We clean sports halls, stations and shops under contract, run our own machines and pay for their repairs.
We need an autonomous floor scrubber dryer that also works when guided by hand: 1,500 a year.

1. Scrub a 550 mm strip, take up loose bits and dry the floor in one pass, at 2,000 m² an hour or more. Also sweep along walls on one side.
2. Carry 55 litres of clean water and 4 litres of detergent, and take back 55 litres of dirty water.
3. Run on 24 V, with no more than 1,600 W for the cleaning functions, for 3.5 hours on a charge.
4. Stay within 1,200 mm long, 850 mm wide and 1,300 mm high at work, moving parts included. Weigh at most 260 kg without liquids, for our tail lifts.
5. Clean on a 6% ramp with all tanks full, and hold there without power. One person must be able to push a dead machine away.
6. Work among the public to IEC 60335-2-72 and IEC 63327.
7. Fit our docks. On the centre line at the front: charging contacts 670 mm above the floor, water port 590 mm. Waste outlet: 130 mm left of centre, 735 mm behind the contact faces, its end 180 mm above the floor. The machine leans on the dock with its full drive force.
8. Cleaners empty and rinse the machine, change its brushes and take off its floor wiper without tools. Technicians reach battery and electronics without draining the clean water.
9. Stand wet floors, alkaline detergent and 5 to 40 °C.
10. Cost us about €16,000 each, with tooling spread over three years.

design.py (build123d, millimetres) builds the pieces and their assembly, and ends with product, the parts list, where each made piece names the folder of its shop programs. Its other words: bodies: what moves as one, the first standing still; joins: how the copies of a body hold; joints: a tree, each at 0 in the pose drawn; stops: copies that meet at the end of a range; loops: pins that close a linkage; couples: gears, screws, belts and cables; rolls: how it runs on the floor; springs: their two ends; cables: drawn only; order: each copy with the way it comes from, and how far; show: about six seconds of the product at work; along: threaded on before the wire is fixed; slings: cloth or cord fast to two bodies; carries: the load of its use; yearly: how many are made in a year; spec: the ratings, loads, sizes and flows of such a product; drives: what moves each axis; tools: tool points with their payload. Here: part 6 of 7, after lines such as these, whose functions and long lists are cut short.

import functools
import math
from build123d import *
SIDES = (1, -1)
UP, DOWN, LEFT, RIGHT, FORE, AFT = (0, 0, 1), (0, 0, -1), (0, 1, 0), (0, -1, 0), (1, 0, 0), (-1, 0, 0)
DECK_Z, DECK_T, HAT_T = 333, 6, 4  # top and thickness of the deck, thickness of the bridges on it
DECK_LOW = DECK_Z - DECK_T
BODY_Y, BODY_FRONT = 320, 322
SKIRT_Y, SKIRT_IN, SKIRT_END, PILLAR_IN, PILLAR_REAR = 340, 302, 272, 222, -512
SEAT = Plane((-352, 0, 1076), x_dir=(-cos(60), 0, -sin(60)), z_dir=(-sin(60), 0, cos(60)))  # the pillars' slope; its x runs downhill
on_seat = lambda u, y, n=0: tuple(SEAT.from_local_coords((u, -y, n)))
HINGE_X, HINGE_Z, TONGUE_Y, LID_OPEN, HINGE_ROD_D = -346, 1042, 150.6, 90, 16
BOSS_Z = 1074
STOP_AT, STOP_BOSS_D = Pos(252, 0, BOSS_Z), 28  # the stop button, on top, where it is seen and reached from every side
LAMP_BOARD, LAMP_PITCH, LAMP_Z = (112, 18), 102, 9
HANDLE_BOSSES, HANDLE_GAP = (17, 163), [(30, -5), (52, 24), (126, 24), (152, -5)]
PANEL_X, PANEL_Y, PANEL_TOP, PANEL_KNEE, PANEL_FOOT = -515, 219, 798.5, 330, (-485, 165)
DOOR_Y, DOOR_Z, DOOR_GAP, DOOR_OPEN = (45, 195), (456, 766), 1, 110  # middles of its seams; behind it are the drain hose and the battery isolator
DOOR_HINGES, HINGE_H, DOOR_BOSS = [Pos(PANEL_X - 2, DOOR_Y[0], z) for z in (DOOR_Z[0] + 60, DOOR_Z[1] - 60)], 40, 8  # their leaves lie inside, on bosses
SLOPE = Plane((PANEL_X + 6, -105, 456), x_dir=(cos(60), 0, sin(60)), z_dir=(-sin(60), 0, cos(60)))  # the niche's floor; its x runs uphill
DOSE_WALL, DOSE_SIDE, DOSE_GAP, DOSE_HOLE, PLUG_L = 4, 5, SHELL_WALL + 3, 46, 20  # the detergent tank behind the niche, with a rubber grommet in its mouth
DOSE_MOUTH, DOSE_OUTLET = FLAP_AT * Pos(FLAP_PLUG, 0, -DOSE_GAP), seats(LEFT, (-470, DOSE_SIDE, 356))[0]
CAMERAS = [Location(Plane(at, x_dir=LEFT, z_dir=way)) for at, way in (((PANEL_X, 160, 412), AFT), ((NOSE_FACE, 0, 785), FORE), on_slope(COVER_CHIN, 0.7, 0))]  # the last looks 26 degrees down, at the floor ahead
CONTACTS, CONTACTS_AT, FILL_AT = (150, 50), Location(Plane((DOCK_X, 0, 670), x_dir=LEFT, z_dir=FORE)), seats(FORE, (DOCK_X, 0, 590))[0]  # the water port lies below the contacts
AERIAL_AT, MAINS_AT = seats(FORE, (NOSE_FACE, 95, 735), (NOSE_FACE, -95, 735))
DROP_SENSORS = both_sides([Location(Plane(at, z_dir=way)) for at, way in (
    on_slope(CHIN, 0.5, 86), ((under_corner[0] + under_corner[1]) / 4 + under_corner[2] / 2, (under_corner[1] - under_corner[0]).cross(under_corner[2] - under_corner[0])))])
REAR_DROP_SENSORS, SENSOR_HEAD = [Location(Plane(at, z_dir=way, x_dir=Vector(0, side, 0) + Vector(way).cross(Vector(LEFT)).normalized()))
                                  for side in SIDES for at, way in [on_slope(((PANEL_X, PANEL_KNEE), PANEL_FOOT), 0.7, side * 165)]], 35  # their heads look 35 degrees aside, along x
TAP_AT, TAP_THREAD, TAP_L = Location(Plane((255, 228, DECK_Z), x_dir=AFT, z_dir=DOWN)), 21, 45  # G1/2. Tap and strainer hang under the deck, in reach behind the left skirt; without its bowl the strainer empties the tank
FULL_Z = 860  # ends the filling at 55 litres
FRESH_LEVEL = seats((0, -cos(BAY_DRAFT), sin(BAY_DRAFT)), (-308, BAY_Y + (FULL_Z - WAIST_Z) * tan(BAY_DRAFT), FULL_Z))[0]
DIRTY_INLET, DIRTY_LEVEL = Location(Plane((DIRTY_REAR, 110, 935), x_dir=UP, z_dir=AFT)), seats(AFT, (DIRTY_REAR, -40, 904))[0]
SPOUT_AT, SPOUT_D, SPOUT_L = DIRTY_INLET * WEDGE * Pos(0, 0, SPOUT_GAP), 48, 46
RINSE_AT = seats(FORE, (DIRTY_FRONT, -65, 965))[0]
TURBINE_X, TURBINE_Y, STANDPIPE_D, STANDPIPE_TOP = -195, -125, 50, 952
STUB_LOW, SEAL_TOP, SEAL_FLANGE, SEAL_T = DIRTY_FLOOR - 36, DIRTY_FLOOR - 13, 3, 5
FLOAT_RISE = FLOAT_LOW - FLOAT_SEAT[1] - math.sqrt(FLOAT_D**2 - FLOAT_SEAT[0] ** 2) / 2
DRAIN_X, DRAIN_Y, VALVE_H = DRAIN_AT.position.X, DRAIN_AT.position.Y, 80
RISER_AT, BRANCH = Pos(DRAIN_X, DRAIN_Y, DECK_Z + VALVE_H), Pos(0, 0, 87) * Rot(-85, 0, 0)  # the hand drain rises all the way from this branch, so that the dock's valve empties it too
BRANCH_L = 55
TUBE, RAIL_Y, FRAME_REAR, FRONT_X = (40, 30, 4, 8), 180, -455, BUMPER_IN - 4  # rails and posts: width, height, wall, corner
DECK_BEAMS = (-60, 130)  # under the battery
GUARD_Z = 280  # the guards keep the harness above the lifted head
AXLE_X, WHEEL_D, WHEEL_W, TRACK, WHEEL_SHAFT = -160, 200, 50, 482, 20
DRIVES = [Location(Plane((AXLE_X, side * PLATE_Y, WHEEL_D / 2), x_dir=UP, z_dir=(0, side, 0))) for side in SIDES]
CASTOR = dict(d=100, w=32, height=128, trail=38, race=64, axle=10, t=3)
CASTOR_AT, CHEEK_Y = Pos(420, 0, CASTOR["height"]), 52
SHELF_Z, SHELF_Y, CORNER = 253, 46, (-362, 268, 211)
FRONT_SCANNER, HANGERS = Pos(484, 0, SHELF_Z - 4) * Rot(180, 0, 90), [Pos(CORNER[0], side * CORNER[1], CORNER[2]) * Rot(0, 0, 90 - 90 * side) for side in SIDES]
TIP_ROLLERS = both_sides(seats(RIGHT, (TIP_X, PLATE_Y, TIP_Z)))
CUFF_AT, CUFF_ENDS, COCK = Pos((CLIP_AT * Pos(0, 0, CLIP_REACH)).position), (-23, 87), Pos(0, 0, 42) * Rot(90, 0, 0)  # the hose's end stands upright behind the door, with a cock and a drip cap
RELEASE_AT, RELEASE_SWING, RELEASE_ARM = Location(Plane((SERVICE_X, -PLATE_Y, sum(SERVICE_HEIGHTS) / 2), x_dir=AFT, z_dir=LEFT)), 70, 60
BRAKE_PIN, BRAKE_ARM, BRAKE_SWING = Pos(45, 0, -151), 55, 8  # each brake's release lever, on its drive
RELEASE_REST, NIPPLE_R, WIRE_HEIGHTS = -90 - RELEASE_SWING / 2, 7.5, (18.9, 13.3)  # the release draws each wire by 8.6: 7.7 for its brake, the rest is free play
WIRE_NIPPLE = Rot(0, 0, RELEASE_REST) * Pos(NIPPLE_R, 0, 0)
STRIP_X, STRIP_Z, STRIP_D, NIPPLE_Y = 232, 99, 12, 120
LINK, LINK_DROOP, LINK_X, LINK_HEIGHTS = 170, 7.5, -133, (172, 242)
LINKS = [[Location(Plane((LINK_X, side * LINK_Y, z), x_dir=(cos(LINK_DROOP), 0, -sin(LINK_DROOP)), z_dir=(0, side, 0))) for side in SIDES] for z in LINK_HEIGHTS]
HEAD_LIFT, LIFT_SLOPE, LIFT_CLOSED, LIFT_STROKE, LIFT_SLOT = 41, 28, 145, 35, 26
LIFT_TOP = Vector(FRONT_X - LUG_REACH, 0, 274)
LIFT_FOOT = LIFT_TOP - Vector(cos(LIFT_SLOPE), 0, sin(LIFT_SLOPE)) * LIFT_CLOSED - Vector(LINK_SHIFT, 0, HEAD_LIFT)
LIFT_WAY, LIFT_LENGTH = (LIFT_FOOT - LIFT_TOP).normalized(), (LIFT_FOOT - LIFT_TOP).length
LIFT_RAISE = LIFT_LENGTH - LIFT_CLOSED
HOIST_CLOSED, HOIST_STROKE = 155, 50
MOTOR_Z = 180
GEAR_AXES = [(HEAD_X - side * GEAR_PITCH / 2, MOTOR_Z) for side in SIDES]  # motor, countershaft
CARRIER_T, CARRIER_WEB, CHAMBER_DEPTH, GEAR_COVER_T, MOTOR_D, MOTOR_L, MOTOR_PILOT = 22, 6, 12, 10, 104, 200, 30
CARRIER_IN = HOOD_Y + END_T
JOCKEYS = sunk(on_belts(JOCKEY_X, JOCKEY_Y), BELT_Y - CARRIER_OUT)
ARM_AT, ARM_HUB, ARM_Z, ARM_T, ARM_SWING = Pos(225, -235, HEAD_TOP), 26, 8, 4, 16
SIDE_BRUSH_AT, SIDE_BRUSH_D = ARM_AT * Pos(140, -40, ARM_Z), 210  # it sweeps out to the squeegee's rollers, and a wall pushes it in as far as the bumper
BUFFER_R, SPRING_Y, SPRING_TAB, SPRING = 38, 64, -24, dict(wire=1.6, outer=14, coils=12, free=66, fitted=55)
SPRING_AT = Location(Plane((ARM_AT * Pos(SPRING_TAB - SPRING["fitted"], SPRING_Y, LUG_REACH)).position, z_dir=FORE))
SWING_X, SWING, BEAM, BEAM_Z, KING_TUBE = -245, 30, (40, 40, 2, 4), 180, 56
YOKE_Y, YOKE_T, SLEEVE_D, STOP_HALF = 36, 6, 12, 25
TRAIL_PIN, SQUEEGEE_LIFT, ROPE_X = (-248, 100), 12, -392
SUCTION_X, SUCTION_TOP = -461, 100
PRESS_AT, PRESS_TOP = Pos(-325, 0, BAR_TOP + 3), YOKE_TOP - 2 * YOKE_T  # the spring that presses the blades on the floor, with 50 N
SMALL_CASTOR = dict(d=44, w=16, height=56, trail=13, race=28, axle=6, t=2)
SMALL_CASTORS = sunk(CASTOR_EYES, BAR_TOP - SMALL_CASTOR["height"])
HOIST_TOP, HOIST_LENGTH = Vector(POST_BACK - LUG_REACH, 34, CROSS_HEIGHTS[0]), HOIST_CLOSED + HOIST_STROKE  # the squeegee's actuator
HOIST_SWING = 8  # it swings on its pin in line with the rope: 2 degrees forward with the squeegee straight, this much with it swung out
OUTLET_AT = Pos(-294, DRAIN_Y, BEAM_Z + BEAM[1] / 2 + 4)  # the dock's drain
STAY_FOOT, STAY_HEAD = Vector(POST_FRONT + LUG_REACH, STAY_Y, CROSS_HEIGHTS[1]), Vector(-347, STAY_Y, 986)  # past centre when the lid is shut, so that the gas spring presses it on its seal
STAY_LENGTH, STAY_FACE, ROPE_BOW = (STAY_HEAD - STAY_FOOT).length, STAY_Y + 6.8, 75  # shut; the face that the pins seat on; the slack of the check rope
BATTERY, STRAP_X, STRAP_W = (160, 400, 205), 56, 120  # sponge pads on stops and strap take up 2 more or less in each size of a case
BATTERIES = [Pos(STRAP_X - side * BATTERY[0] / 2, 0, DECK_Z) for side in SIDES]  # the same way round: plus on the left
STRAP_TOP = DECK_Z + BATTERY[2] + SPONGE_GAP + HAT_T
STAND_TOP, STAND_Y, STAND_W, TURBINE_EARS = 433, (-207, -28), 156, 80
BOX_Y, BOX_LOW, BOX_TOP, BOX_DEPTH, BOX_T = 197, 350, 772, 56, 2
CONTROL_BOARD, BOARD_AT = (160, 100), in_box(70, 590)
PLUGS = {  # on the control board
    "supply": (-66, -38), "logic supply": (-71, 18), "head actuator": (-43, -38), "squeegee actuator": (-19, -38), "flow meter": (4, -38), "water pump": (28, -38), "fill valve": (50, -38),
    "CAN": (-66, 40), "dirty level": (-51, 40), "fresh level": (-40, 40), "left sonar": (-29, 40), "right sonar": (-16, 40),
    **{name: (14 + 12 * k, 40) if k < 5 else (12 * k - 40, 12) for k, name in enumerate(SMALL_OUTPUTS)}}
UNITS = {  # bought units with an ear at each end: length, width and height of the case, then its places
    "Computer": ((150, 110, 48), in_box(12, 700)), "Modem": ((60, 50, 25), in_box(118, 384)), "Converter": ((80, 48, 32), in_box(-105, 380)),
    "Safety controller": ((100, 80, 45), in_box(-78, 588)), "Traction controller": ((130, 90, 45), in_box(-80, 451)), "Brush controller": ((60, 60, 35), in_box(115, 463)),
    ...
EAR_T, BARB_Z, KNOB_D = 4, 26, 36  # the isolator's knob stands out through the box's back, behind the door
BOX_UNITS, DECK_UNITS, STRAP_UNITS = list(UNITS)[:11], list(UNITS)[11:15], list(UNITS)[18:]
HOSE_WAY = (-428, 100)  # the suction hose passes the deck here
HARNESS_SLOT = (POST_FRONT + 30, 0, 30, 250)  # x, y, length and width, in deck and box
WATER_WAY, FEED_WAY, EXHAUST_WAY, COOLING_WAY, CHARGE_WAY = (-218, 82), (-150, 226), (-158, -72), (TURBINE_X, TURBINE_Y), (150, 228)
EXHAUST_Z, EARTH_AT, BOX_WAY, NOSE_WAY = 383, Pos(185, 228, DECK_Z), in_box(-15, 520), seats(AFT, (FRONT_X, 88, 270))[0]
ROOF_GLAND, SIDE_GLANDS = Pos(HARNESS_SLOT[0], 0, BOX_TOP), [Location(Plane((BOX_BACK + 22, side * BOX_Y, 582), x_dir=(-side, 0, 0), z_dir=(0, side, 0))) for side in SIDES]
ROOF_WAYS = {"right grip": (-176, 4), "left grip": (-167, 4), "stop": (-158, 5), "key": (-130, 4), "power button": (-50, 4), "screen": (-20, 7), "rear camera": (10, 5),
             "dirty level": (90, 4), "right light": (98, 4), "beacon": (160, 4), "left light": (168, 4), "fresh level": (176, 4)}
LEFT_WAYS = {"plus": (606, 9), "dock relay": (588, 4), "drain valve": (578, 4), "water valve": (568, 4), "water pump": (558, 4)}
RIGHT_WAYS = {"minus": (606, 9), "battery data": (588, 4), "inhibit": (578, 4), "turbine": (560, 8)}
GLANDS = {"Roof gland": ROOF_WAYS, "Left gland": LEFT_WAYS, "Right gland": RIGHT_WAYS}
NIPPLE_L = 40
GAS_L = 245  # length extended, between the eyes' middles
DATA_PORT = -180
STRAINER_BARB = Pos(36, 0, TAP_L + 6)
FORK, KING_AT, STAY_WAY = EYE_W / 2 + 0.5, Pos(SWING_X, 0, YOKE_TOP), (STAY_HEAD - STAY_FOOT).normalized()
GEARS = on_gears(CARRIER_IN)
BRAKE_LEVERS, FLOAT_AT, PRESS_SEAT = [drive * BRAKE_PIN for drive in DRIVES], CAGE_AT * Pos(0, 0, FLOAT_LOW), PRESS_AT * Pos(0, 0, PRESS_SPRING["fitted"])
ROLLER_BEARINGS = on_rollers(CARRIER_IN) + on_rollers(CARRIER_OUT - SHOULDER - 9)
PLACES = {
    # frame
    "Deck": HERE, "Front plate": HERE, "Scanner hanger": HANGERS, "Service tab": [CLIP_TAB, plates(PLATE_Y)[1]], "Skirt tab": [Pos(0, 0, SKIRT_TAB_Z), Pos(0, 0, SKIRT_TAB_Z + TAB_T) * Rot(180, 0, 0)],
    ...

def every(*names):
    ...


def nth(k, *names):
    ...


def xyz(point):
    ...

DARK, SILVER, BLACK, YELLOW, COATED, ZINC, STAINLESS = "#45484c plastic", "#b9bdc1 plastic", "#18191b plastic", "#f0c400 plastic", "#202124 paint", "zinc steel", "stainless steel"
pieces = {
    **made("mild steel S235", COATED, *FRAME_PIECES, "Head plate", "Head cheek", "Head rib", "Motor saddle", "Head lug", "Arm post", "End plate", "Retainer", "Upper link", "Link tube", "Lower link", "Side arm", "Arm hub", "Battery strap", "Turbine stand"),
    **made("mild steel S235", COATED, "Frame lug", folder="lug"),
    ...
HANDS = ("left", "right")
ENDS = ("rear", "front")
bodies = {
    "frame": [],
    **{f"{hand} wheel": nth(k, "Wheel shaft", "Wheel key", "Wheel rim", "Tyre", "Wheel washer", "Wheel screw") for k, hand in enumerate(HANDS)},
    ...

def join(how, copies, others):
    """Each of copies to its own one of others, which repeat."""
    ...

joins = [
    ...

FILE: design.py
    ["Debris basket-1", "Hose socket-1", "press"], ["Float cage-1", "Standpipe-1", "press"], ["Dirty tank-1", "Fresh tank-1", "rests"], ["Drain cuff-1", "Hose clip-1", "clamp"],
    *[["Check rope-1", pin, "tie"] for pin in every("Stay pin")], ["Lid seal-1", "Dirty tank-1", "press"], ["Turbine seal-1", "Turbine-1", "press"], ["Drain seal-1", "Drain riser-1", "press"], *join("glue", every("Screen tape", "Light strip"), ["Console-1"]), ["Touchscreen-1", "Screen tape-1", "glue"],
    *join("glue", every("Battery pad", "Strap pad"), ["Battery strap-1"]), *join("glue", every("Stop pad"), every("Battery stop")), ["Spout ring-1", "Suction spout-1", "glue"], ["Saddle strip-1", "Motor saddle-1", "glue"], ["Tray pad-1", "End plate-1", "glue"],
]


def hinge(name, on, at, axis, span=None, moves=None, **more):
    return {"name": name, "type": "hinge", "on": on, "moves": moves or name, "at": xyz(at), "axis": xyz(axis), **({"range": span} if span else {}), **more}


def slide(name, on, moves, at, way, stroke, back=0, **more):
    return {"name": name, "type": "slide", "on": on, "moves": moves, "at": xyz(at), "axis": xyz(way), "range": [-round(back, 2), round(stroke, 2)], **more}


def axle(place, castor):
    return place * Pos(-castor["trail"], 0, castor["d"] / 2 - castor["height"])


link_end = lambda link: link * Pos(LINK, 0, 0)
LIFT_UP, LIFT_ON = round(LIFT_RAISE, 2), round(LIFT_STROKE - LIFT_RAISE, 2)  # to the inner end switch, and on to the outer one
joints = [
    *[hinge(f"{hand} wheel", "frame", drive * Pos(0, 0, 38), LEFT) for hand, drive in zip(HANDS, DRIVES)],
    hinge("brake release", "frame", RELEASE_AT, LEFT, [0, RELEASE_SWING], holds_by=["Release base-1", "Release lever-1"]),
    *[hinge(f"{hand} brake lever", "frame", lever, (side, 0, 0), [0, BRAKE_SWING]) for hand, side, lever in zip(HANDS, SIDES, BRAKE_LEVERS)],
    *[hinge(f"{hand} tip roller", "frame", place * Pos(0, 0, 10), LEFT) for hand, place in zip(HANDS, TIP_ROLLERS)],
    hinge("door", "frame", DOOR_HINGES[0], UP, [0, DOOR_OPEN], holds_by=["Panel leaf-1", "Door leaf-1"]), hinge("drain cock", "frame", CUFF_AT * COCK, RIGHT, [0, 90], holds_by=["Drain cuff-1", "Drain cock-1"]),
    hinge("castor fork", "frame", CASTOR_AT, UP), hinge("castor wheel", "castor fork", axle(CASTOR_AT, CASTOR), LEFT),
    *[hinge(f"{hand} lower link", "frame", link, RIGHT) for hand, link in zip(HANDS, LINKS[0])], hinge("upper links", "frame", LINKS[1][0], RIGHT),
    hinge("head", "upper links", link_end(LINKS[1][0]), LEFT),
    {"name": "head float", "type": "turn-slide", "on": "head", "moves": "lift rod", "at": xyz(LIFT_FOOT), "axis": xyz(LIFT_WAY), "about": LEFT,  # the rod's pin in the head's slots
     "range": {"slide": [0, LIFT_SLOT], "turn": [-20, 20]}, "holds_by": "load", "after": {"head lift": -LIFT_ON}},
    slide("head lift", "lift rod", "lift actuator", LIFT_FOOT, LIFT_WAY, LIFT_UP, LIFT_ON, after={"head float.slide": 0}),
    hinge("brush motor", "head", GEARS[0], LEFT, moves="brush rotor"), hinge("countershaft", "head", GEARS[1], LEFT),
    *[hinge(f"{end} roller", "head", place, LEFT) for end, place in zip(ENDS, ROLLER_BEARINGS)],
    *[hinge(f"{end} jockey", "head", place, LEFT) for end, place in zip(ENDS, JOCKEYS)],
    hinge("side arm", "head", ARM_AT, UP, [0, ARM_SWING]), hinge("side brush", "side arm", SIDE_BRUSH_AT, UP),
    hinge("squeegee swing", "frame", KING_AT, UP, [-SWING, SWING], "yoke", holds_by="load"), hinge("squeegee lift", "yoke", (TRAIL_PIN[0], 0, TRAIL_PIN[1]), LEFT, [0, SQUEEGEE_LIFT], "squeegee"),
    hinge("hoist swing", "frame", HOIST_TOP, RIGHT, [0, HOIST_SWING], "hoist actuator", holds_by="load"), slide("squeegee hoist", "hoist actuator", "hoist rod", PLACES["Hoist rod"][0], UP, HOIST_STROKE),
    *[hinge(f"{hand} squeegee fork", "squeegee", place, UP) for hand, place in zip(HANDS, SMALL_CASTORS)],
    *[hinge(f"{hand} squeegee wheel", f"{hand} squeegee fork", axle(place, SMALL_CASTOR), LEFT) for hand, place in zip(HANDS, SMALL_CASTORS)],
    *[hinge(f"{where} wall roller", on, place, UP) for where, on, place in zip((*HANDS, "head"), ("squeegee", "squeegee", "head"), PLACES["Wall roller"])],
    hinge("lid", "frame", (HINGE_X, 0, HINGE_Z), RIGHT, [0, LID_OPEN], holds_by=["Stay tube-1", "Stay rod-1"]),
    hinge("stay rod", "frame", STAY_FOOT, LEFT), slide("stay tube", "stay rod", "stay tube", STAY_HEAD, STAY_WAY, GAS_L - STAY_LENGTH, 0.5),
    slide("float", "frame", "float", FLOAT_AT, UP, FLOAT_RISE, holds_by="load"),
]
loops = [{"between": between, "at": xyz(at), "axis": LEFT} for between, at in (
    (["left lower link", "head"], link_end(LINKS[0][0])), (["right lower link", "head"], link_end(LINKS[0][1])), (["lift actuator", "frame"], LIFT_TOP), (["stay tube", "lid"], STAY_HEAD))]


def put(copies, way, travel):
    return {"put": copies, "from": xyz(way), "travel": travel}


def steer(copies, *moves):
    """By several straight moves, from their place outward."""
    return {"put": copies, "path": [xyz(move) for move in moves]}


def fit(name, travel=30, which=slice(None), sense=1):
    """Copies that come in along their own z axes."""
    ways = {}
    for copy, place in list(zip(every(name), PLACES[name]))[which]:
        ways.setdefault(tuple(xyz(Plane(place).z_dir * sense)), []).append(copy)
    return [put(copies, way, travel) for way, copies in ways.items()]


def group(name, *steps):
    return {"group": name, "steps": list(steps)}


def first(*copies):
    return {"put": list(copies)}


FIRST, LAST = slice(0, 1), slice(-1, None)
DRIVE_UNIT = ("Wheel gearbox", "Wheel motor", "Wheel brake", "Brake lever", "Wheel encoder", "Wheel shaft")
keys_in = lambda *ks: [step for k in ks for step in fit("Gear key", 3.2, slice(k, k + 1))]
order = [
    # the frame is welded and coated, then the hinge lugs are bolted on
    first("Deck-1"), put(every("Rail"), DOWN, 60), put(every("Deck beam"), DOWN, 60), put(every("Cable guard"), DOWN, 30), put(every("Post", "Battery stop"), UP, 30), put(every("Cross tube"), AFT, 150), put(["Front plate-1"], FORE, 30), put(every("Wheel plate", "Castor cheek", "Scanner hanger", "Skirt tab") + ["Service tab-2"], DOWN, 320),
    put(every("Pivot beam", "Castor plate"), DOWN, 220), put(["King tube-1"], DOWN, 200), steer(["Outlet plate-1"], (-50, 0, 0), (0, 0, -220)), steer(every("Frame lug")[:2], (-20, 0, 0), (0, 0, -300)),
    put(every("Frame lug")[2:4] + every("Pillar tab") + ["Service tab-1"], AFT, 160), put(every("Frame lug")[4:], UP, 260), put(every("Dock gusset", "Spout bracket"), FORE, 120), put(["Dock plate-1"], FORE, 30),
    put(every("Hinge lug"), UP, 80), *fit("Lug washer"), *fit("Lug bolt", 60), *fit("Lug nut"),
    # the head's links and actuator, and the bumper, while a straight driver has the room under the deck to itself
    group("upper links", first("Link tube-1"), *fit("Upper link"), *fit("Link bush", 12, slice(4, 8))), put(["@upper links"], DOWN, 260),
    *[group(f"{hand} lower link", first(*nth(k, "Lower link")), *fit("Link bush", 12, slice(2 * k, 2 * k + 2))) for k, hand in enumerate(HANDS)], put([f"@{hand} lower link" for hand in HANDS], DOWN, 200), *fit("Link screw", 30, slice(0, 8, 2)),
    steer(every("Lift actuator", "Lift rod"), (-30, 0, 0), (0, 0, -320)), *fit("Eye pin", 100), *fit("Eye washer", 60, FIRST), *fit("Eye nut", 60), steer(["Front scanner-1"], (0, 0, -5), (100, 0, 0)), put(every("Rear scanner", "Flow meter"), DOWN, 200), *fit("Scanner screw", 60), *fit("Meter screw", 60),
    group("bumper", first("Bumper-1"), *fit("Bumper insert"), *fit("Sensor bush"), *fit("Sonar"), *fit("Drop sensor")), put(["@bumper"], FORE, 280), *fit("Bumper screw"),
    # running gear and the squeegee's yoke
    put(["King bush-1"], DOWN, 120), put(["King bush-2"], UP, 150), group("yoke", first("Yoke-1"), put(["King pin-1"], UP, 20), put(["Yoke tongue-1"], AFT, 60), *fit("Spring pilot", 20, LAST)), put(["@yoke"], DOWN, 200), *fit("King washer", 140), *fit("King screw", 150),
    *[steer(nth(k, *DRIVE_UNIT), (0, -side * 6, 0), (0, 0, -150)) for k, side in enumerate(SIDES)], *fit("Drive bolt"), put(every("Wheel key"), UP, 8),
    *[put(nth(k, "Wheel rim", "Tyre"), (0, side, 0), 100) for k, side in enumerate(SIDES)], *fit("Wheel washer"), *fit("Wheel screw"), put(every("Castor head", "Castor fork", "Castor wheel"), DOWN, 130), *fit("Castor bolt", 130),
    *fit("Tip roller"), *fit("Tip roller pin", 40),
    group("trailing arm", first("Trailing arm-1"), put(["Trail sleeve-1"], LEFT, 80), *fit("Spring pilot", 60, FIRST), *fit("Pilot nut", 15), *fit("Press spring", 60)), put(["@trailing arm"], DOWN, 100), *fit("Trail washer", 10), *fit("Trail bolt", 105), *fit("Trail nut", 20), put(every("Hoist actuator", "Hoist rod"), AFT, 120), *fit("Hoist pin", 45), *fit("Eye washer", 15, LAST), *fit("Hoist nut", 15),
    put(every("Release base", "Release lever"), LEFT, 30), *fit("Release screw"), *fit("Hose clip"), *fit("Clip screw", 60),
    *fit("Dock contacts"), *fit("Contact screw"), *fit("Fill valve", 60), *fit("Port nut", 70, FIRST), group("spout", first("Suction spout-1"), *fit("Spout ring", 15, sense=-1)), put(["@spout"], -Plane(SPOUT_AT).z_dir, 60), *fit("Spout nut", 50),
    # brush head
    *[group(f"{end} shaft", first(*nth(k, "Drive shaft")), put(nth(k, "Dog pin"), Plane(PLACES["Dog pin"][k]).z_dir, 40), put(nth(k, "Sealing ring"), LEFT, 40)) for k, end in enumerate(ENDS)],
    group("countershaft", first("Countershaft-1"), put(every("Cover bearing cone", "Cover bearing cup"), RIGHT, 20), *keys_in(1), put(["Reversing gear-2"], LEFT, 50)),
    group("brush motor", first(*every("Brush motor", "Brush motor shaft")), put(["Gear cover-1"], LEFT, 60), *keys_in(0), put(["Reversing gear-1"], LEFT, 50)),
    *[group(f"{end} belt", first(*nth(k, "Pulley")), {"put": nth(k, "Belt"), "in_place": "wound"}) for k, end in enumerate(ENDS)],  # the endless belt is laid round its pulley
    group("brush drive", first("Drive carrier-1"), *[put([f"Shaft bearing cone-{k}", f"Shaft bearing cup-{k}"], RIGHT, 30) for k in (3, 4)], put(every("Bearing circlip"), RIGHT, 30), put(every("Shaft spacer"), RIGHT, 30),
          *[put(nth(k, "Shaft bearing cone", "Shaft bearing cup"), RIGHT, 30) for k in (0, 1)], *[put(nth(k, "Gear bearing cone", "Gear bearing cup"), RIGHT, 30) for k in (0, 1)],
          put(["@rear shaft", "@front shaft"], RIGHT, 50), *fit("Dowel sleeve", 10), put(["@countershaft"], RIGHT, 60), put(["@brush motor"], RIGHT, 60),
          *fit("Motor washer"), *fit("Motor screw", 45), *[steer([copy], Plane(place).z_dir * 3.2, (0, 30, 0)) for copy, place in zip(every("Pulley key"), PLACES["Pulley key"])],
          *keys_in(2, 3), put(every("Pinion"), LEFT, 30), *fit("Pinion washer"), *fit("Pinion screw"), put([f"@{end} belt" for end in ENDS], LEFT, 30), *fit("Pulley washer"), *fit("Pulley screw"), *[put(nth(k, "Jockey hub", "Jockey roller"), LEFT, 30) for k in (0, 1)], *fit("Jockey screw", 40)),
    group("water strip", first("Water strip-1"), *fit("Strip nipple"), *fit("Strip plug")),
    group("retainer", first("Retainer-1"), put(every("Idler stub"), LEFT, 30), *fit("Stub screw"), *[put(nth(k, "Idler bearing cone", "Idler bearing cup"), LEFT, 30) for k in (0, 1)], put(every("Idler cone"), LEFT, 30)),
    group("tray rail", first("Tray rail-1"), *fit("Rail nut", 40)),
    group("side arm", first("Side arm-1"), put(["Arm hub-1"], UP, 40), *fit("Arm bush"), put(every("Side motor", "Side motor shaft"), DOWN, 30), *fit("Side motor screw"), put(["Side brush-1"], DOWN, 40), *fit("Side brush knob", 60)),
    group("head", first("Head plate-1"), put(every("Head cheek", "Head rib", "Arm post"), UP, 50), put(every("Head lug", "Motor saddle"), UP, 50), put(["Saddle strip-1"], UP, 30), *fit("Ear nut", 15), *fit("Arm buffer", 40), *fit("Arm buffer nut", 15),
          put(["Head housing-1"], DOWN, 40), *fit("Hood screw"), put(["@tray rail"], DOWN, 100), *fit("Rail screw"), put(["@water strip"], DOWN, 130), put(["End plate-1"], LEFT, 30), *fit("Tray pad", 20),
          put(["@brush drive"], LEFT, 260), *fit("Carrier foot screw", 40), *fit("Carrier foot nut", 15), *fit("Carrier washer"), *fit("Carrier screw", 40), put(["Belt cover-1"], LEFT, 30), *fit("Belt cover washer"), *fit("Belt cover screw"),
          put(every("Roller brush", "Debris tray"), RIGHT, 600), put(["@retainer"], RIGHT, 50), *fit("Retainer knob"),
          *fit("Wall roller", 30, LAST), *fit("Wall roller pin", 40, LAST), *fit("Wall roller nut", 15),
          put(["@side arm"], UP, 160), *fit("Arm washer"), *fit("Arm screw"), put(["Arm spring-1"], UP, 120), *fit("Spring seat", 20)),
    put(["@head"], DOWN, 240), *[steer(every("Link screw")[4 * k + 1:4 * k + 4:2], (0, -side * 32, 0), (-108, 0, 0), (0, 0, -240)) for k, side in enumerate(SIDES)],
    *fit("Head pin", 50), *fit("Head pin washer", 15), *fit("Head pin nut", 15),
    # electrics, pumps, turbine and battery
    # grommets and the edge seal are bent and pushed on by hand
    {"put": every("Harness grommet", "Deck grommet", "Nose grommet"), "in_place": "opened"}, *fit("Earth screw"), put(["Dosing pump-1"], UP, 700), *fit("Deck unit screw", 30, slice(6, 8)),
    group("electronics", first("Electronics box-1"), *fit("Box nut", 10), *fit("Board post", 12, sense=-1), {"put": every("Box grommet", "Back grommet", *GLANDS), "in_place": "opened"}, *fit("Fan"), *fit("Fan screw", 40),
          *fit("Cover pillar", 70), put(every("Control board", *BOX_UNITS), FORE, 140), *fit("Board screw", 60), *fit("Box unit screw", 60)),
    put(["@electronics"], FORE, 100), *fit("Box screw", 70), *fit("Stop pad", 20),
    *[put([copy], UP, 700) for copy in every("Battery")], group("drain", first("Drain valve-1"), *fit("Drain riser"), *fit("Drain seal")), put(["@drain"] + every(*DECK_UNITS[1:3]), UP, 700),
    group("strap", first("Battery strap-1"), put(["Battery pad-1"], DOWN, 220), *fit("Strap pad", 20)), put(["@strap", "Turbine stand-1"], UP, 700), *fit("Deck screw"), put(every(*STRAP_UNITS), UP, 500), *fit("Deck unit screw", 30, slice(0, 6)), *fit("Deck unit screw", 30, slice(8, None)), *fit("Turbine buffer"), put(["Turbine-1"], UP, 600), *fit("Turbine screw"), *fit("Turbine seal"),
    # tanks, lid and covers
    group("fresh tank", first("Fresh tank-1"), *fit("Body insert"), *fit("Tap"), *fit("Fill nipple"), *fit("Filler neck"), *fit("Filler cap"), *fit("Peg socket", 60), *fit("Level switch", 50, FIRST)), put(["@fresh tank"], UP, 800), *fit("Body screw"), steer(["Strainer-1"], (0, 0, -20), (-30, 160, 0)),
    steer(["Box cover-1"], (8, 0, 0), (0, 0, 720)), *fit("Box cover screw", 12),
    group("dirty tank", first("Dirty tank-1"), *fit("Tank peg", 20), *fit("Hose socket"), *fit("Drain spigot", 20, sense=-1), *fit("Rinse nozzle"), *fit("Level switch", 50, LAST), *fit("Standpipe", 420), put(every("Float cage", "Float ball"), UP, 170), steer(["Debris basket-1"], (45, 0, 0), (0, 0, 160)), {"put": ["Lid seal-1"], "in_place": "opened"}),
    put(["@dirty tank"], UP, 540),
    group("front cover", first("Front cover-1"), *fit("Front camera"), *fit("Front camera screw"), *fit("Aerial"), *fit("Mains inlet", 60), *fit("Port nut", 70, slice(1, 3))),
    put(["@front cover"], FORE, 220), *fit("Front cover washer"), *fit("Front cover screw"),
    group("lid", first("Lid-1"), *fit("Hinge rod", 310), *fit("Lid insert"), *fit("Lid plug"), *fit("Stop boss"), *fit("Stop button", 40), *fit("Beacon base"), *fit("Beacon screw"), *fit("Beacon lens"), put(["Stay bracket-1"], DOWN, 30), *fit("Stay screw"),
          put(["Check rope-1"], DOWN, 40), put(every("Stay tube", "Stay rod"), RIGHT, 40), *fit("Stay pin", 20, LAST), *fit("Stay nut", 15, LAST)),
    *fit("Lid bush", 12), put(["@lid"], UP, 300), put(every("Lid shim"), UP, 80), *fit("Lid pivot"), steer(["Stay pin-1"], (0, -28, 0), (0, 0, 40), (-200, 0, 0)), steer(["Stay nut-1"], (0, 15, 0), (0, 0, 40), (-200, 0, 0)), *fit("Hinge cap"), *fit("Hinge cap screw", 70),
    *[step for hand, side in zip(HANDS, SIDES) for step in (group(f"{hand} pillar", first(f"{hand.title()} pillar-1"), *fit(f"{hand.title()} pillar insert")), put([f"@{hand} pillar"], (0, side, 0), 130))],
    *fit("Pillar screw", 20), *[steer(nth(k, "Skirt screw"), (0, -side * 20, 0), (50, 0, 0), (0, 0, -270)) for k, side in enumerate(SIDES)],
    *[group(f"{hand} handle", first(*nth(k, "Handle")), *fit("Grip switch", 40, slice(k, k + 1), -1), *fit("Grip screw", 40, slice(2 * k, 2 * k + 2))) for k, hand in enumerate(HANDS)],
    group("console", first("Console-1"), *fit("Screen tape", 10), *fit("Touchscreen", 40), *fit("Light strip"), *fit("Lamp board", 30, sense=-1), *fit("Lamp screw"), put([f"@{hand} handle" for hand in HANDS], Plane(PLACES["Handle"][0]).z_dir, 30), *fit("Handle washer"), *fit("Handle screw"), *fit("Power button"), *fit("Button nut")),
    put(["@console"], SEAT.z_dir, 60), *fit("Console washer", 60), *fit("Console screw", 60),
    group("detergent tank", first("Detergent tank-1"), *fit("Detergent insert"), *fit("Dosing nipple"), {"put": ["Mouth grommet-1"], "in_place": "opened"}), put(["@detergent tank"], AFT, 150), *fit("Detergent screw", 20),
    group("drain cuff", first(*every("Drain cuff", "Drain cock")), *fit("Drain cap", 20)), steer(["@drain cuff"], (0, 0, 40), (-100, 0, 0)),
    group("rear panel", first("Rear panel-1"), *fit("Rear camera"), *fit("Rear camera screw"), *fit("Key switch", 40), *fit("Key switch nut", 40), *fit("Rear drop sensor"), *fit("Port nut", 40, slice(3, 5)),
          put(["Service door-1"], AFT, 30), *[put(nth(k, "Panel leaf", "Door leaf"), FORE, 30) for k in (0, 1)], *fit("Leaf screw")),
    put(["@rear panel"], AFT, 140), *fit("Rear panel washer"), *fit("Rear panel screw"), steer(["Detergent lid-1"], SLOPE.z_dir * (PLUG_L + 2), (-130, 0, 0)),
    # squeegee
    group("squeegee", first("Squeegee bar-1"), put(["Rear blade-1"], AFT, 150), put(["Rear band-1"], AFT, 150), put(["Front blade-1"], FORE, 150), put(["Front band-1"], FORE, 150), *fit("Blade screw"),
          put(every("Castor bracket"), UP, 30), *fit("Bracket screw"), *[put(nth(k, "Small castor head", "Small castor fork", "Small castor wheel"), DOWN, 70) for k in (0, 1)], *fit("Setting nut"),
          *fit("Wall roller", 30, slice(0, 2)), *fit("Wall roller pin", 40, slice(0, 2))),
    put(["@squeegee"], AFT, 220), *fit("Bar knob", 20),
]


def cable(d, *points, finish="black rubber"):
    """Through points of the frame, or (body, point); at each it heads from the last point toward the next."""
    stations = [point if isinstance(point[0], str) else ("frame", point) for point in points]
    line = [Vector(point) for _, point in stations]
    runs = [(b - a).normalized() for a, b in zip(line, line[1:])]
    return {"d": d, "finish": finish, "through": [[body, xyz(point), xyz((a + b).normalized())] for (body, point), a, b in zip(stations, runs[:1] + runs, runs + runs[-1:])]}


def down_from_box(y, x=HARNESS_SLOT[0]):
    return (x, y, BOX_LOW + 25), (x, y, DECK_LOW - 12)


def up_from_box(name):
    y = ROOF_WAYS[name][0]
    return [(ROOF_GLAND.position.X, y, BOX_TOP + z) for z in (-14, -1, 14)]


def out_of_box(name):
    """Through a side of the box, and forward past the cover's edge."""
    side, ways = (1, LEFT_WAYS) if name in LEFT_WAYS else (-1, RIGHT_WAYS)
    x, z = SIDE_GLANDS[0].position.X, ways[name][0]
    return [(x + dx, side * (BOX_Y + dy), z) for dx, dy in ((0, -10), (0, -1), (0, 8), (22, 24), (52, 20))]


def into_bumper(side, y):
    """Under the deck at y, past the strainer and through the front plate."""
    return (-275, side * 95, 284), (-215, side * 102, 284), *through_guards(side * y), (200, side * 150, 286), (262, side * 178, 240), (295, side * 226, 218), (320, side * 236, 215), (340, side * 236, 215)


def through_guards(y):
    return [(x, y, GUARD_Z + 9.5) for x in (DECK_BEAMS[0] - 40, DECK_BEAMS[0], DECK_BEAMS[1], DECK_BEAMS[1] + 30)]


def to_the_nose(y, z):
    """Under the deck and through the front plate."""
    return (-270, y, z + 8), *through_guards(y - 35), (270, y, z), (FRONT_X + 4, y, z)


def into_front_cover(y):
    return (340, y, 300), (338, y, 350), (331, y, 375), (333, y, 410)


RED, BLUE, HOSE = "red plastic", "blue plastic", "grey rubber"
from_board = lambda plug: [tuple((BOARD_AT * Pos(*PLUGS[plug], 7.6 + height)).position) for height in (0, 24)]
from_safety, from_computer = lambda z: ((-325, -28, z), (-322, -18, z)), lambda y: ((-308, y, 645), (-306, y, 634))
between_units = lambda y, x=-312: ((x, y, 505), (x, y, 390))  # down one of two lanes: between traction controller and contactors, or between these and the brush controller

from_charge_way = lambda dx, y, z: (*[(CHARGE_WAY[0] + dx, CHARGE_WAY[1], high) for high in (370, 330, 305)], (190, 190, 286), (240, y + 10, z + 6), (290, y, z), (FRONT_X + 4, y, z))
on_strap = lambda x, y, z: (STRAP_X + x, y, STRAP_TOP + z)
*POLES, DATA_PORTS = [[tuple((battery * Pos(0, y, BATTERY[2] + 12)).position) for battery in BATTERIES] for y in (150, -150, DATA_PORT)]  # plus, minus
METER_BARBS = [xyz(UNITS["Flow meter"][1] * Pos(0, side * 26, BARB_Z)) for side in (-1, 1)]  # in, out
from_grip = lambda handle: [xyz(handle * Pos(*point)) for point in ((71, 0, 27), (48, 5, 28), (26, 13, 17), (HANDLE_BOSSES[0], 14, 4), (HANDLE_BOSSES[0], 14, -10))]
# Rails. 24 V: two batteries in parallel, 160 Ah, each with its own protection; beside them fuses of 125 A (machine), 60 A (dock) and 40 A (charger). The isolator cuts the machine's lead, and with it every standing load.
# The batteries' gauges tell the computer their charge over CAN, and at 20% it drives to the dock. 24 V drives: behind two contactors in series; the first closes, the resistor across the second charges the controllers, then the second closes.
# 12 V: converter, 8 A, fused 10 A with the safety controller. 5 V: the computer's USB ports, 3 A, and the control board's regulator, 1 A. Mains: fused inlet to the charger; its earth core has a screw of its own in the deck.
# Wheel motors (2 x 20 A peak), brakes (2 x 0.8 A), their release switches and encoders: traction controller, one hybrid cable each. Turbine (26 A): a 40 A fuse and a relay, 6 mm2.
# Brush motor (32 A, held to 40; 6 mm2) and side brush (2 A, held to 4): brush controller, fused 50 A. It starts them softly, slows the rollers whenever their mean draw passes 32 A, cuts off one that stays at its limit for 0.3 s, and reports current and jam over CAN.
# The control board has two supplies. Behind the contactors, fused 10 A: actuators (2 x 3 A), pumps, water, fill and rinse valves, and the coil of the turbine relay.
# Before them, fused 3 A: its processor, level switches, sonars and flow meter (5 V), fan, light strips, beacon, dock relay and drain valve. Each small output has a fuse of 0.5 A on the board. It talks CAN with computer and controllers.
# If the pump runs and the flow meter counts nothing (tank empty, tap shut, strainer blocked), the brushes stop and rise, and the machine drives to the dock.
# Stop button (two break contacts), key switch, three scanners, six drop sensors and the charger's inhibit contact: safety controller. Each of its two channels feeds one contactor's coil and one torque-off input of the traction controller;
# without them drives and pumps are dead and the brakes close. It starts again only if both mirror contacts show their contactors open.
# Grip switches: safety controller. Guided by hand, the machine drives only while one is held, and stops when it is let go.
# Cameras, touchscreen and power button: computer. Aerial: modem. The dock contacts are dead until the dock relay closes.
# A hose has its outer diameter; its bore is that of its barbs: 4 in 6, 8 in 12, 12 in 16, 32 in 38 and 38 in 44
cables = [
    # power on the battery
    *[cable(9, pole, on_strap(side * -68, 148, 20), on_strap(side * -40, 146, 20), finish=RED) for side, pole in zip(SIDES, POLES[0])],
    cable(9, POLES[1][0], on_strap(-68, -150, 26), on_strap(68, -150, 26), POLES[1][1], finish=BLUE),
    cable(9, on_strap(-28, 146, 30), on_strap(-48, 150, 48), (-120, 190, 600), *out_of_box("plus")[::-1], (-326, 174, 630), (-326, 174, 664), (-326, 157, 680), finish=RED),
    cable(9, POLES[1][0], (-45, -160, 580), (-120, -205, 598), *out_of_box("minus")[::-1], (-316, -172, 580), (-310, -168, 500), (-316, -145, 480), finish=BLUE),
    cable(4, DATA_PORTS[0], on_strap(-68, DATA_PORT, 16), on_strap(68, DATA_PORT, 16), DATA_PORTS[1]),
    cable(4, DATA_PORTS[0], (-45, -192, 570), (-120, -214, 584), *out_of_box("battery data")[::-1], (-312, -172, 610), (-304, -150, 662), (-310, -85, 672), (-316, -63, 672)),
    cable(4, on_strap(-55, -90, 35), (-60, -120, 584), (-118, -200, 576), (-170, -216, 578), *out_of_box("inhibit")[::-1], (-326, -160, 566), (-326, -128, 560)),
    cable(6, on_strap(27, 115, 20), on_strap(27, 131, 20), finish=RED), cable(6, on_strap(27, -115, 25), on_strap(52, -132, 35), on_strap(74, -145, 25), POLES[1][1], finish=BLUE), cable(7, on_strap(0, 161, 20), on_strap(0, 165, 20), finish=RED),
    cable(10, on_strap(16, 181, 27), on_strap(62, 204, 27), (144, 226, 530), *from_charge_way(-6, 98, 276), *into_front_cover(106), (342, 84, 540), (348, 40, 630), (385, 6, 668), xyz(CONTACTS_AT)),
    cable(8, on_strap(55, 90, 30), (158, 130, 584), (162, 215, 564), (157, 228, 500), *from_charge_way(7, 88, 270), *into_front_cover(92), (336, 80, 520), (338, -40, 640), (362, -92, 722), xyz(MAINS_AT * Pos(0, 0, -36))),
    cable(4, (157, 228, 400), (175, 228, 375), (*tuple(EARTH_AT.position)[:2], DECK_Z + 3), finish="green plastic"),
    # power in the box: isolator, contactors with the resistor, traction controller; fuses, and what each feeds
    cable(9, (-306, 140, 662), (-302, 136, 580), (-304, 80, 512), (-312, 46, 500), (-314, 44, 485), finish=RED), cable(9, (-330, 44, 435), (-330, 44, 430), finish=RED),
    cable(4, (-336, 57, 422), (-336, 74, 426), (-338, 96, 429), (-338, 113, 424)), cable(7, (-330, 11, 416), (-330, -15, 416), finish=RED),
    cable(5, (-306, 110, 662), (-300, 90, 637), (-298, -30, 637), (-306, -70, 637), (-322, -92, 640), finish=RED), cable(8, (-304, 11, 420), (-303, 1, 425), (-300, -2, 456), (-299, -4, 600), (-306, -30, 636), (-330, -70, 636), (-334, -92, 646), finish=RED),
    cable(7, (-326, -92, 650), (-322, -72, 638), (-314, -24, 636), (-306, -16, 600), (-304, -10, 530), (-304, 60, 518), (-318, 96, 510), (-322, 98, 493), finish=RED),
    cable(7, (-326, -138, 640), (-326, -158, 634), (-336, -164, 600), (-336, -156, 540), (-326, -116, 524), finish=RED), cable(5, (-334, -138, 648), (-338, -172, 630), (-340, -180, 500), (-336, -164, 410), (-330, -145, 394)),
    cable(4, (-326, -110, 631), (-326, -110, 628)), cable(5, (-326, -145, 370), (-320, -166, 380), (-302, -182, 500), (-302, -178, 650), (-306, -110, 684), (-310, -63, 686)),
    cable(4, (-330, 87, 660), (-330, 94, 650), (-312, 80, 610), *between_units(78, -330)[:1], (-330, 76, 420), (-330, 88, 398)),
    *[cable(d, (-338, -92, z), (-338, -70, 637), (-334, -26, 636), (-318, -16, 622), *way, *from_board(plug)[::-1]) for d, z, plug, way in ((5, 640, "supply", [(-310, -8, 575)]), (4, 650, "logic supply", []))],
    cable(4, (-314, -84, 524), (-310, -40, 530), (-308, 60, 545), (-308, 96, 590), *from_board("turbine relay")[::-1]),
    cable(4, *from_board("fan"), (-308, 50, 570), (-316, -4, 532), (-340, -18, 526), (-360, -24, 530), (-364, -60, 600), (-362, -90, 660)),
    # signals in the box: each contactor's coil and mirror contact, safe torque off, CAN
    cable(4, *from_safety(553), (-324, 0, 528), (-326, 18, 500), (-326, 20, 485)), cable(4, *from_safety(558), (-328, -6, 528), (-334, -2, 440), (-334, 11, 424)),
    cable(4, (-325, -50, 496), (-325, -50, 548)), cable(4, (-312, -50, 628), (-312, -50, 645)), cable(4, *from_board("CAN"), (-314, 10, 645)), cable(4, *from_board("CAN"), (-306, 30, 600), (-310, 110, 520), (-322, 120, 493)),
    # drives
    *[cable(11, (-320, y, 406), *down_from_box(y), (-270, (y + side * 100) / 2, 262), (-180, side * 100, 215), (AXLE_X, side * 100, 170), (AXLE_X, side * 100, 143)) for y, side in ((-26, 1), (-42, -1))],
    cable(10, (-322, 85, 452), (-320, 72, 436), *down_from_box(72), (-265, 62, 278), *through_guards(30)[:2], (-20, 32, 280), ("head", (45, 35, 210)), ("head", (100, 40, 182)), ("head", (GEAR_AXES[0][0], CARRIER_IN - GEAR_COVER_T - MOTOR_L, MOTOR_Z))),
    cable(5, (-320, 85, 478), (-310, 68, 462), (-302, 64, 420), *down_from_box(60, -312), (-270, -20, 280), *through_guards(-80), ("head", (215, -85, 190)), ("head", (280, -110, 135)), ("side arm", (345, -140, 108)), ("side arm", xyz(SIDE_BRUSH_AT * Pos(0, 108, -21)))),
    cable(8, (-318, -116, 528), (-320, -150, 536), (-325, -174, 556), *out_of_box("turbine"), (-252, -196, 520), (-252, -160, 497), (TURBINE_X - 43, TURBINE_Y - 25, 480)),
    cable(5, *from_board("head actuator"), *between_units(4), *down_from_box(4, -312), (-270, -10, 285), *through_guards(-34), ("lift actuator", (205, -40, 278)), ("lift actuator", (226, -17, 264))),
    cable(5, *from_board("squeegee actuator"), (-314, 10, 540), (-324, -12, 526), (-340, -15, 521), (-366, -10, 522), (-378, 22, 526), (-420, 34, 522), ("hoist actuator", (-445, 34, 495)), ("hoist actuator", (-445, 34, 471))),
    # the brakes' Bowden cables
    *[cable(5, (f"{hand} brake lever", xyz(lever * Pos(BRAKE_ARM, 0, -3))), *[xyz(lever * Pos(BRAKE_ARM, 0, z)) for z in (-12, -20)], (-178, side * 12, 206), (-235, side * 4 - 26, 226), (-320, -85, 226), (-372, side * 3 - 170, 212),
            *[xyz(RELEASE_AT * Pos(x, WIRE_NIPPLE.position.Y, z)) for x in (-32, -18)], ("brake release", xyz(RELEASE_AT * Pos(0, 0, z) * WIRE_NIPPLE))) for hand, side, lever, z in zip(HANDS, SIDES, BRAKE_LEVERS, WIRE_HEIGHTS)],
    # pumps, valves, flow meter and level switches
    *[cable(4, *from_board(plug), (-312, 160, LEFT_WAYS[plug][0]), *out_of_box(plug), *way) for plug, way in (
        ("water valve", [(-205, 175, 545), (-200, 95, 490), (-240, 52, 430), (-250, 45, 393)]), ("water pump", [(-200, 185, 535), (-170, 90, 450), (-161, 62, 403)]),
        ("drain valve", [(-210, 205, 550), (-196, 190, 470), (-216, 178, 415), (-226, 175, DECK_Z + 58)]), ("dock relay", [(-120, 200, 584), (-10, 185, 578), on_strap(-16, 181, 25)]))],
    cable(4, *from_board("dosing pump"), (-310, 20, 535), (-322, -16, 522), (-340, -20, 518), (-364, -16, 518), (-388, 40, 516), (-393, 120, 490), (-408, 146, 430), (-418, 148, 393)),
    cable(4, *from_board("flow meter"), *between_units(68, -326), *down_from_box(68, -326), (-275, 88, 286), *through_guards(110)[:2], (-20, 130, 288), (15, 190, 288), (STRAP_X - 18, 243, 296)),
    cable(4, *from_board("fresh level"), (-306, 150, 646), (-314, 178, 690), *up_from_box("fresh level"), (-316, 186, 825), (-308, 214, FULL_Z - 4), xyz(FRESH_LEVEL * Pos(0, 0, 12))),
    cable(4, *from_board("dirty level"), (-310, 84, 634), (-316, 95, 662), *up_from_box("dirty level"), (-326, 60, 825), (-326, -10, 865), (-316, -38, 900), xyz(DIRTY_LEVEL * Pos(0, 0, 12))),  # its plug is pulled as the tank rises
    # console, rear panel and lid
    *[cable(4, *from_board(plug), *rise, *up_from_box(plug), (-340, y, 836), (-398, side * 145, 868),
            *[on_seat(u, side * v, n) for u, v, n in ((236, 195, -12), (236, 222, 10), (229, 252, 10), (210, 262, 4), (200, 272, 3), (196, 275, LAMP_Z - 1.6))], finish=BLUE)
      for plug, y, side, rise in (("left light", 146, 1, [(-308, 152, 642), (-316, 170, 690)]), ("right light", -24, -1, [(-314, 96, 670)]))],
    *[cable(ROOF_WAYS[name][1], (ROOF_GLAND.position.X, ROOF_WAYS[name][0], 755), *up_from_box(name)[1:], (-335, ROOF_WAYS[name][0], 835), *way) for name, way in (
        ("screen", [(-390, -20, 880), on_seat(175, -20, -30), on_seat(175, -20, 5)]), ("power button", [(-400, -110, 840), on_seat(250, -147, -10), on_seat(247, -147, 20)]),
        ("rear camera", [(-400, 14, 830), (-470, 20, 780), (-484, 22, 700), (-484, 24, 520), (-482, 70, 440), (-484, 150, 414), (-498, 160, 412), (PANEL_X, 160, 412)]))],
    *[cable(ROOF_WAYS[name][1], (-312, -128, z), (-312, -164, z + 6), (-318, min(ROOF_WAYS[name][0], -162), 690), *up_from_box(name), *way) for name, z, way in (
        ("key", 608, [(-328, -132, 815), (-350, -135, 830), (-420, -135, 805), (-460, -135, 772), (PANEL_X + 30, -135, 770)]),
        ("stop", 601, [(-308, -146, 825), (-298, -95, 848), (-304, -10, 858), (-322, 14, 910), ("lid", (-325, 17, 980)), ("lid", (-325, 17, 1020)), ("lid", (-250, 10, 1052)), ("lid", (26, -16, 1050)), ("lid", (170, -14, 1028)),
                       ("lid", (235, -3, 1020)), ("lid", xyz(STOP_AT * Pos(0, 0, -32)))]),
        ("left grip", 594, [(-326, -158, 818), (-345, -138, 845), (-398, -136, 900), on_seat(120, -120, -17), on_seat(114, 0, -16), on_seat(112, 140, -14), *from_grip(PLACES["Handle"][1])[::-1]]),
        ("right grip", 587, [(-326, -166, 818), (-345, -144, 845), (-398, -146, 890), on_seat(118, -190, -12), *from_grip(PLACES["Handle"][0])[::-1]]))],
    cable(4, *from_board("beacon"), (-310, 152, 638), (-318, 164, 690), *up_from_box("beacon"), (-328, 120, 830), (-328, 40, 860), (-325, 24, 920), ("lid", (-325, 23, 980)), ("lid", (-325, 23, 1020)), ("lid", (-250, 20, 1054)), ("lid", (26, 8, 1050)),
          ("lid", (140, 0, 1036)), ("lid", (186, 0, 1055)), ("lid", (186, 0, BOSS_Z))),
    # scanners, cameras, aerial, sonars, drop sensors and the dock's ports
    *[cable(5, *from_safety(z), *between_units(-6, x), *down_from_box(side * 14, x), (-330, side * 60, 292), (-345, side * 150, 280), (-331, side * 192, 240), (-336, side * 218, 194), (-345, side * (CORNER[1] - 30), 188)) for z, x, side in zip((564, 570), (-327, -321), SIDES)],
    cable(5, *from_safety(576), *between_units(-8, -314), *down_from_box(-6, -314), (-270, 10, 280), *through_guards(16), (210, 38, 280), (255, 42, 255), (290, 38, 238), (330, 34, 230), (400, 14, 230), (FRONT_SCANNER.position.X - 30, 0, 230)),
    cable(3, (-323, 100, 376), (-314, 102, 368), (-314, 104, DECK_LOW - 12), *to_the_nose(78, 262), *into_front_cover(72), (350, 95, 660), (385, 95, 728), xyz(AERIAL_AT * Pos(0, 0, -14))),
    *[cable(5, *from_computer(y - 30), (-300, y - 18, 540), *between_units(y - 18, -302)[:1], (-304, y - 18, 420), *down_from_box(y - 14, -311), *to_the_nose(y, 280), *into_front_cover(y), *way, xyz(camera * Pos(0, 0, -22)), xyz(camera))
      for y, way, camera in ((82, [(346, 80, 640), (372, 20, 770)], CAMERAS[1]), (90, [(336, 74, 490), (338, 30, 520), (372, 4, 480)], CAMERAS[2]))],
    *[cable(4, *from_board(plug), (-310, 90, 525), *between_units(y - 12 * (y > 80) - 4), *down_from_box(y - 10, -314), *to_the_nose(y, z), *into_front_cover(y), (338, 72, 520), (346, 40, 560), (378, 22, 572), (384, 11, z + 322))
      for plug, y, z in (("fill valve", 94, 262), ("rinse valve", 76, 272))],
    *[cable(4, *from_board(plug), (-312, 66, 540), *between_units(y, -322), *down_from_box(y + 6), *into_bumper(side, 143), (352, side * 248, 226), (338, side * 286, 250), (314, side * 304, 255), (312, side * (SKIRT_Y - 18), 255))
      for plug, y, side in (("left sonar", 65, 1), ("right sonar", 80, -1))],
    *[cable(4, *from_safety(z), *between_units(-2, x), *down_from_box(side * 8, x), *into_bumper(side, 137), *way, xyz(sensor * Pos(0, 0, -24)))
      for z, x, side, sensor, way in zip(range(582, 606, 6), (-318, -323, -312, -327), (1, 1, -1, -1), DROP_SENSORS,
                                         [way for side in SIDES for way in ([(400, side * 200, 228), (465, side * 110, 230)], [(365, side * 244, 236), (384, side * 256, 244)])])],
    *[cable(4, *from_safety(z), *between_units(2, x), *down_from_box(side * 4, x), (-345, side * 40, 290), (-375, side * 130, 275), (-430, side * 148, 246), (-456, side * 162, 222), xyz(sensor * Pos(0, 0, -24)))
      for z, x, side, sensor in zip((606, 612), (-322, -328), SIDES, REAR_DROP_SENSORS)],
    # the squeegee's lifting rope
    cable(3, ("hoist rod", (HOIST_TOP.X, HOIST_TOP.Y, HOIST_TOP.Z - HOIST_LENGTH)), ("squeegee", (ROPE_X, YOKE_Y + 1, 84)), finish=STAINLESS),
    # water: tap, strainer, flow meter, pump, valve, water strip; detergent; filling and rinsing
    *[cable(d, *way, finish=HOSE) for d, way in (
        (16, [xyz(TAP_AT * STRAINER_BARB), (190, 236, 286), (130, 254, 301), METER_BARBS[0]]),
        (16, [METER_BARBS[1], (-40, 254, 301), (-115, 240, 284), (*FEED_WAY, 318), (*FEED_WAY, 345), (-160, 185, 385), (-161, 140, 364), (-161, 110, 359)]),
        (16, [(-161, 14, 359), (-176, -2, 352), (-208, 6, 350), (-216, 35, 358), (-232, 45, 355)]),
        (12, [(-250, 63, 360), (-240, 80, 368), (*WATER_WAY, 345), (*WATER_WAY, 316), (-170, 118, 288), *through_guards(125), (205, 124, 255), ("head", (STRIP_X, NIPPLE_Y, 190)), ("head", (STRIP_X, NIPPLE_Y, STRIP_Z + 4 + NIPPLE_L))]),
        (6, [xyz(DOSE_OUTLET * Pos(0, 0, 25)), (-472, 55, 356), (-478, 110, 356), (-462, 144, 356), (-440, 148, 356)]),
        (6, [(-396, 148, 350), (-376, 146, 343), (-345, 146, 341), (-300, 152, 341), (-280, 190, 346), (-250, 202, 350), (-212, 198, 354), (-190, 160, 368), (-178, 126, 378), (-165, 108, 367)]),
        (16, [xyz(FILL_AT * Pos(0, 0, -55)), (346, 4, 612), (350, 24, 690), (380, 40, 745), (374, 40, 776), (BODY_FRONT + 25, 40, 780)]),
        (12, [(385, -4, 600), (370, -16, 650), (346, -8, 725), (334, 0, 810), (333, 0, 868), (295, -25, 915), (266, -60, 958), xyz(RINSE_AT * Pos(0, 0, 22))]))],
    # suction, drain, exhaust and cooling hoses. The hand drain is a stretch hose: out of its clip it reaches 1.2 m, to a gully, a bucket or a low sink
    cable(44, ("squeegee", (SUCTION_X, 0, SUCTION_TOP)), ("squeegee", (SUCTION_X + 2, 5, 150)), (-440, 85, 255), (*HOSE_WAY, 330), (*HOSE_WAY, 500), (-428, 60, 640), (-428, 62, 750), (-432, 96, 866), (-404, 108, 910),
          xyz(SPOUT_AT * Pos(0, 0, SPOUT_L + 12)), xyz(SPOUT_AT * Pos(0, 0, SPOUT_L))),
    cable(44, (DRAIN_X, DRAIN_Y, DECK_Z - 30), (DRAIN_X - 6, DRAIN_Y, 280), (-286, DRAIN_Y, 235), xyz(OUTLET_AT), xyz(OUTLET_AT * Pos(0, 0, -24))),
    cable(38, xyz(RISER_AT * BRANCH * Pos(0, 0, BRANCH_L)), (-246, 204, 507), (-284, 222, 511), (-330, 222, 515), (-385, 221, 521), (-440, 190, 545), xyz(CUFF_AT * Pos(0, 0, CUFF_ENDS[0] - 35)), xyz(CUFF_AT * Pos(0, 0, CUFF_ENDS[0]))),
    cable(44, (TURBINE_X + 30, TURBINE_Y + 90, SEAL_TOP - SEAL_FLANGE - 40), (-165, -4, 550), (-163, 16, 490), (-160, 7, 434), (EXHAUST_WAY[0], -4, 398), (EXHAUST_WAY[0], STAND_Y[1] + 2, EXHAUST_Z), (EXHAUST_WAY[0], -60, 368), (*EXHAUST_WAY, 330), (*EXHAUST_WAY, 305)),
    cable(44, (*COOLING_WAY, SEAL_TOP - SEAL_FLANGE - 190), (*COOLING_WAY, 305)),
]

product = {
    "name": "Autonomous scrubber dryer, 550 mm",
    "yearly": 1500,
    "pieces": pieces, "bodies": bodies, "joins": joins, "joints": joints, "loops": loops, "order": order, "cables": cables,
    "stops": [{"joint": "side arm", "at": at, "between": ["Side arm-1", "Arm buffer-1"]} for at in (0, ARM_SWING)]
    + [{"joint": "squeegee swing", "at": at, "between": ["Yoke-1", "Pivot beam-1"]} for at in (-SWING, SWING)]
    + [{"joint": "head float.slide", "at": at, "between": ["Head pin-1", "Head lug-1"]} for at in (0, LIFT_SLOT)]
    + [{"joint": "float", "at": at, "between": ["Float ball-1", "Float cage-1"]} for at in (0, round(FLOAT_RISE, 2))]
    + [{"joint": "brake release", "at": at, "between": ["Release lever-1", "Release base-1"]} for at in (0, RELEASE_SWING)]
    + [{"joint": "door", "at": 0, "between": ["Service door-1", "Rear panel-1"]}, {"joint": "door", "at": DOOR_OPEN, "between": ["Door leaf-1", "Panel leaf-1"]}]
    + [{"joint": "drain cock", "at": at, "between": ["Drain cock-1", "Drain cuff-1"]} for at in (0, 90)]
    + [{"joint": "lid", "at": 0, "between": ["Lid-1", "Lid seal-1"]}],
    "slings": [["Check rope-1", "frame", "lid"]],
    "couples": [{"follows": "countershaft", "drive": "brush motor", "ratio": -1, "between": ["Reversing gear-2", "Reversing gear-1"]},
                *[{"follows": f"{end} roller", "drive": drive, "between": nth(k, "Pulley", "Pinion"), "belt": f"Belt-{k + 1}"} for k, (end, drive) in enumerate(zip(ENDS, ("brush motor", "countershaft")))],
                *[{"follows": f"{hand} brake lever", "drive": "brake release", "ratio": BRAKE_SWING / RELEASE_SWING, "cable": True} for hand in HANDS],
                # the first 20 mm take up the slack that the swing needs, the last 30 lift
                {"follows": "squeegee lift", "drive": "squeegee hoist", "ratio": SQUEEGEE_LIFT / HOIST_STROKE, "cable": True}],
    "springs": [{"copy": "Arm spring-1", "from": ["head", xyz(SPRING_AT)], "to": ["side arm", xyz(SPRING_AT * Pos(0, 0, SPRING["fitted"]))]},
                {"copy": "Press spring-1", "from": ["yoke", xyz(PRESS_SEAT)], "to": ["squeegee", xyz(PRESS_AT)]}],
    "rolls": {"along": FORE, "wheels": [["left wheel", "Tyre-1"], ["right wheel", "Tyre-2"], ["castor wheel", "Castor wheel-1"], ["left squeegee wheel", "Small castor wheel-1"], ["right squeegee wheel", "Small castor wheel-2"]]},
    # The traction controller's current limit holds each wheel to 28 N m, and to 14 at the dock, where more could lift the castor; a slope of 6% with the brushes down asks 16. It backs at 0.3 m/s at most; what lifts the castor sets the machine on its tip rollers.
    # The brush controller's 40 A hold the brush motor to 2 N m, which is 200 N in a belt if one roller takes it all
    "drives": [*[{"joint": f"{hand} wheel", "by": nth(k, "Wheel gearbox", "Wheel shaft"), "rated": 20, "peak": 28, "speed": 684, "brake": True} for k, hand in enumerate(HANDS)],
               {"joint": "brush motor", "by": ["Brush motor-1", "Brush motor shaft-1"], "rated": 1.6, "peak": 2, "speed": 21600},
               {"joint": "side brush", "by": ["Side motor-1", "Side motor shaft-1"], "rated": 3, "peak": 6, "speed": 660},
               # the actuators have no brake, their screws lock themselves
               {"joint": "head lift", "by": ["Lift actuator-1", "Lift rod-1"], "rated": 750, "peak": 1000, "speed": 12, "brake": True},
               {"joint": "squeegee hoist", "by": ["Hoist actuator-1", "Hoist rod-1"], "rated": 750, "peak": 1000, "speed": 12, "brake": True}],
    "tools": [{"on": "Fresh tank-1", "at": [0, 0, 650], "payload_kg": 60}],
    "carries": [{"on": ["Fresh tank-1"], "newtons": 550}, {"on": ["Dirty tank-1"], "newtons": 550}],
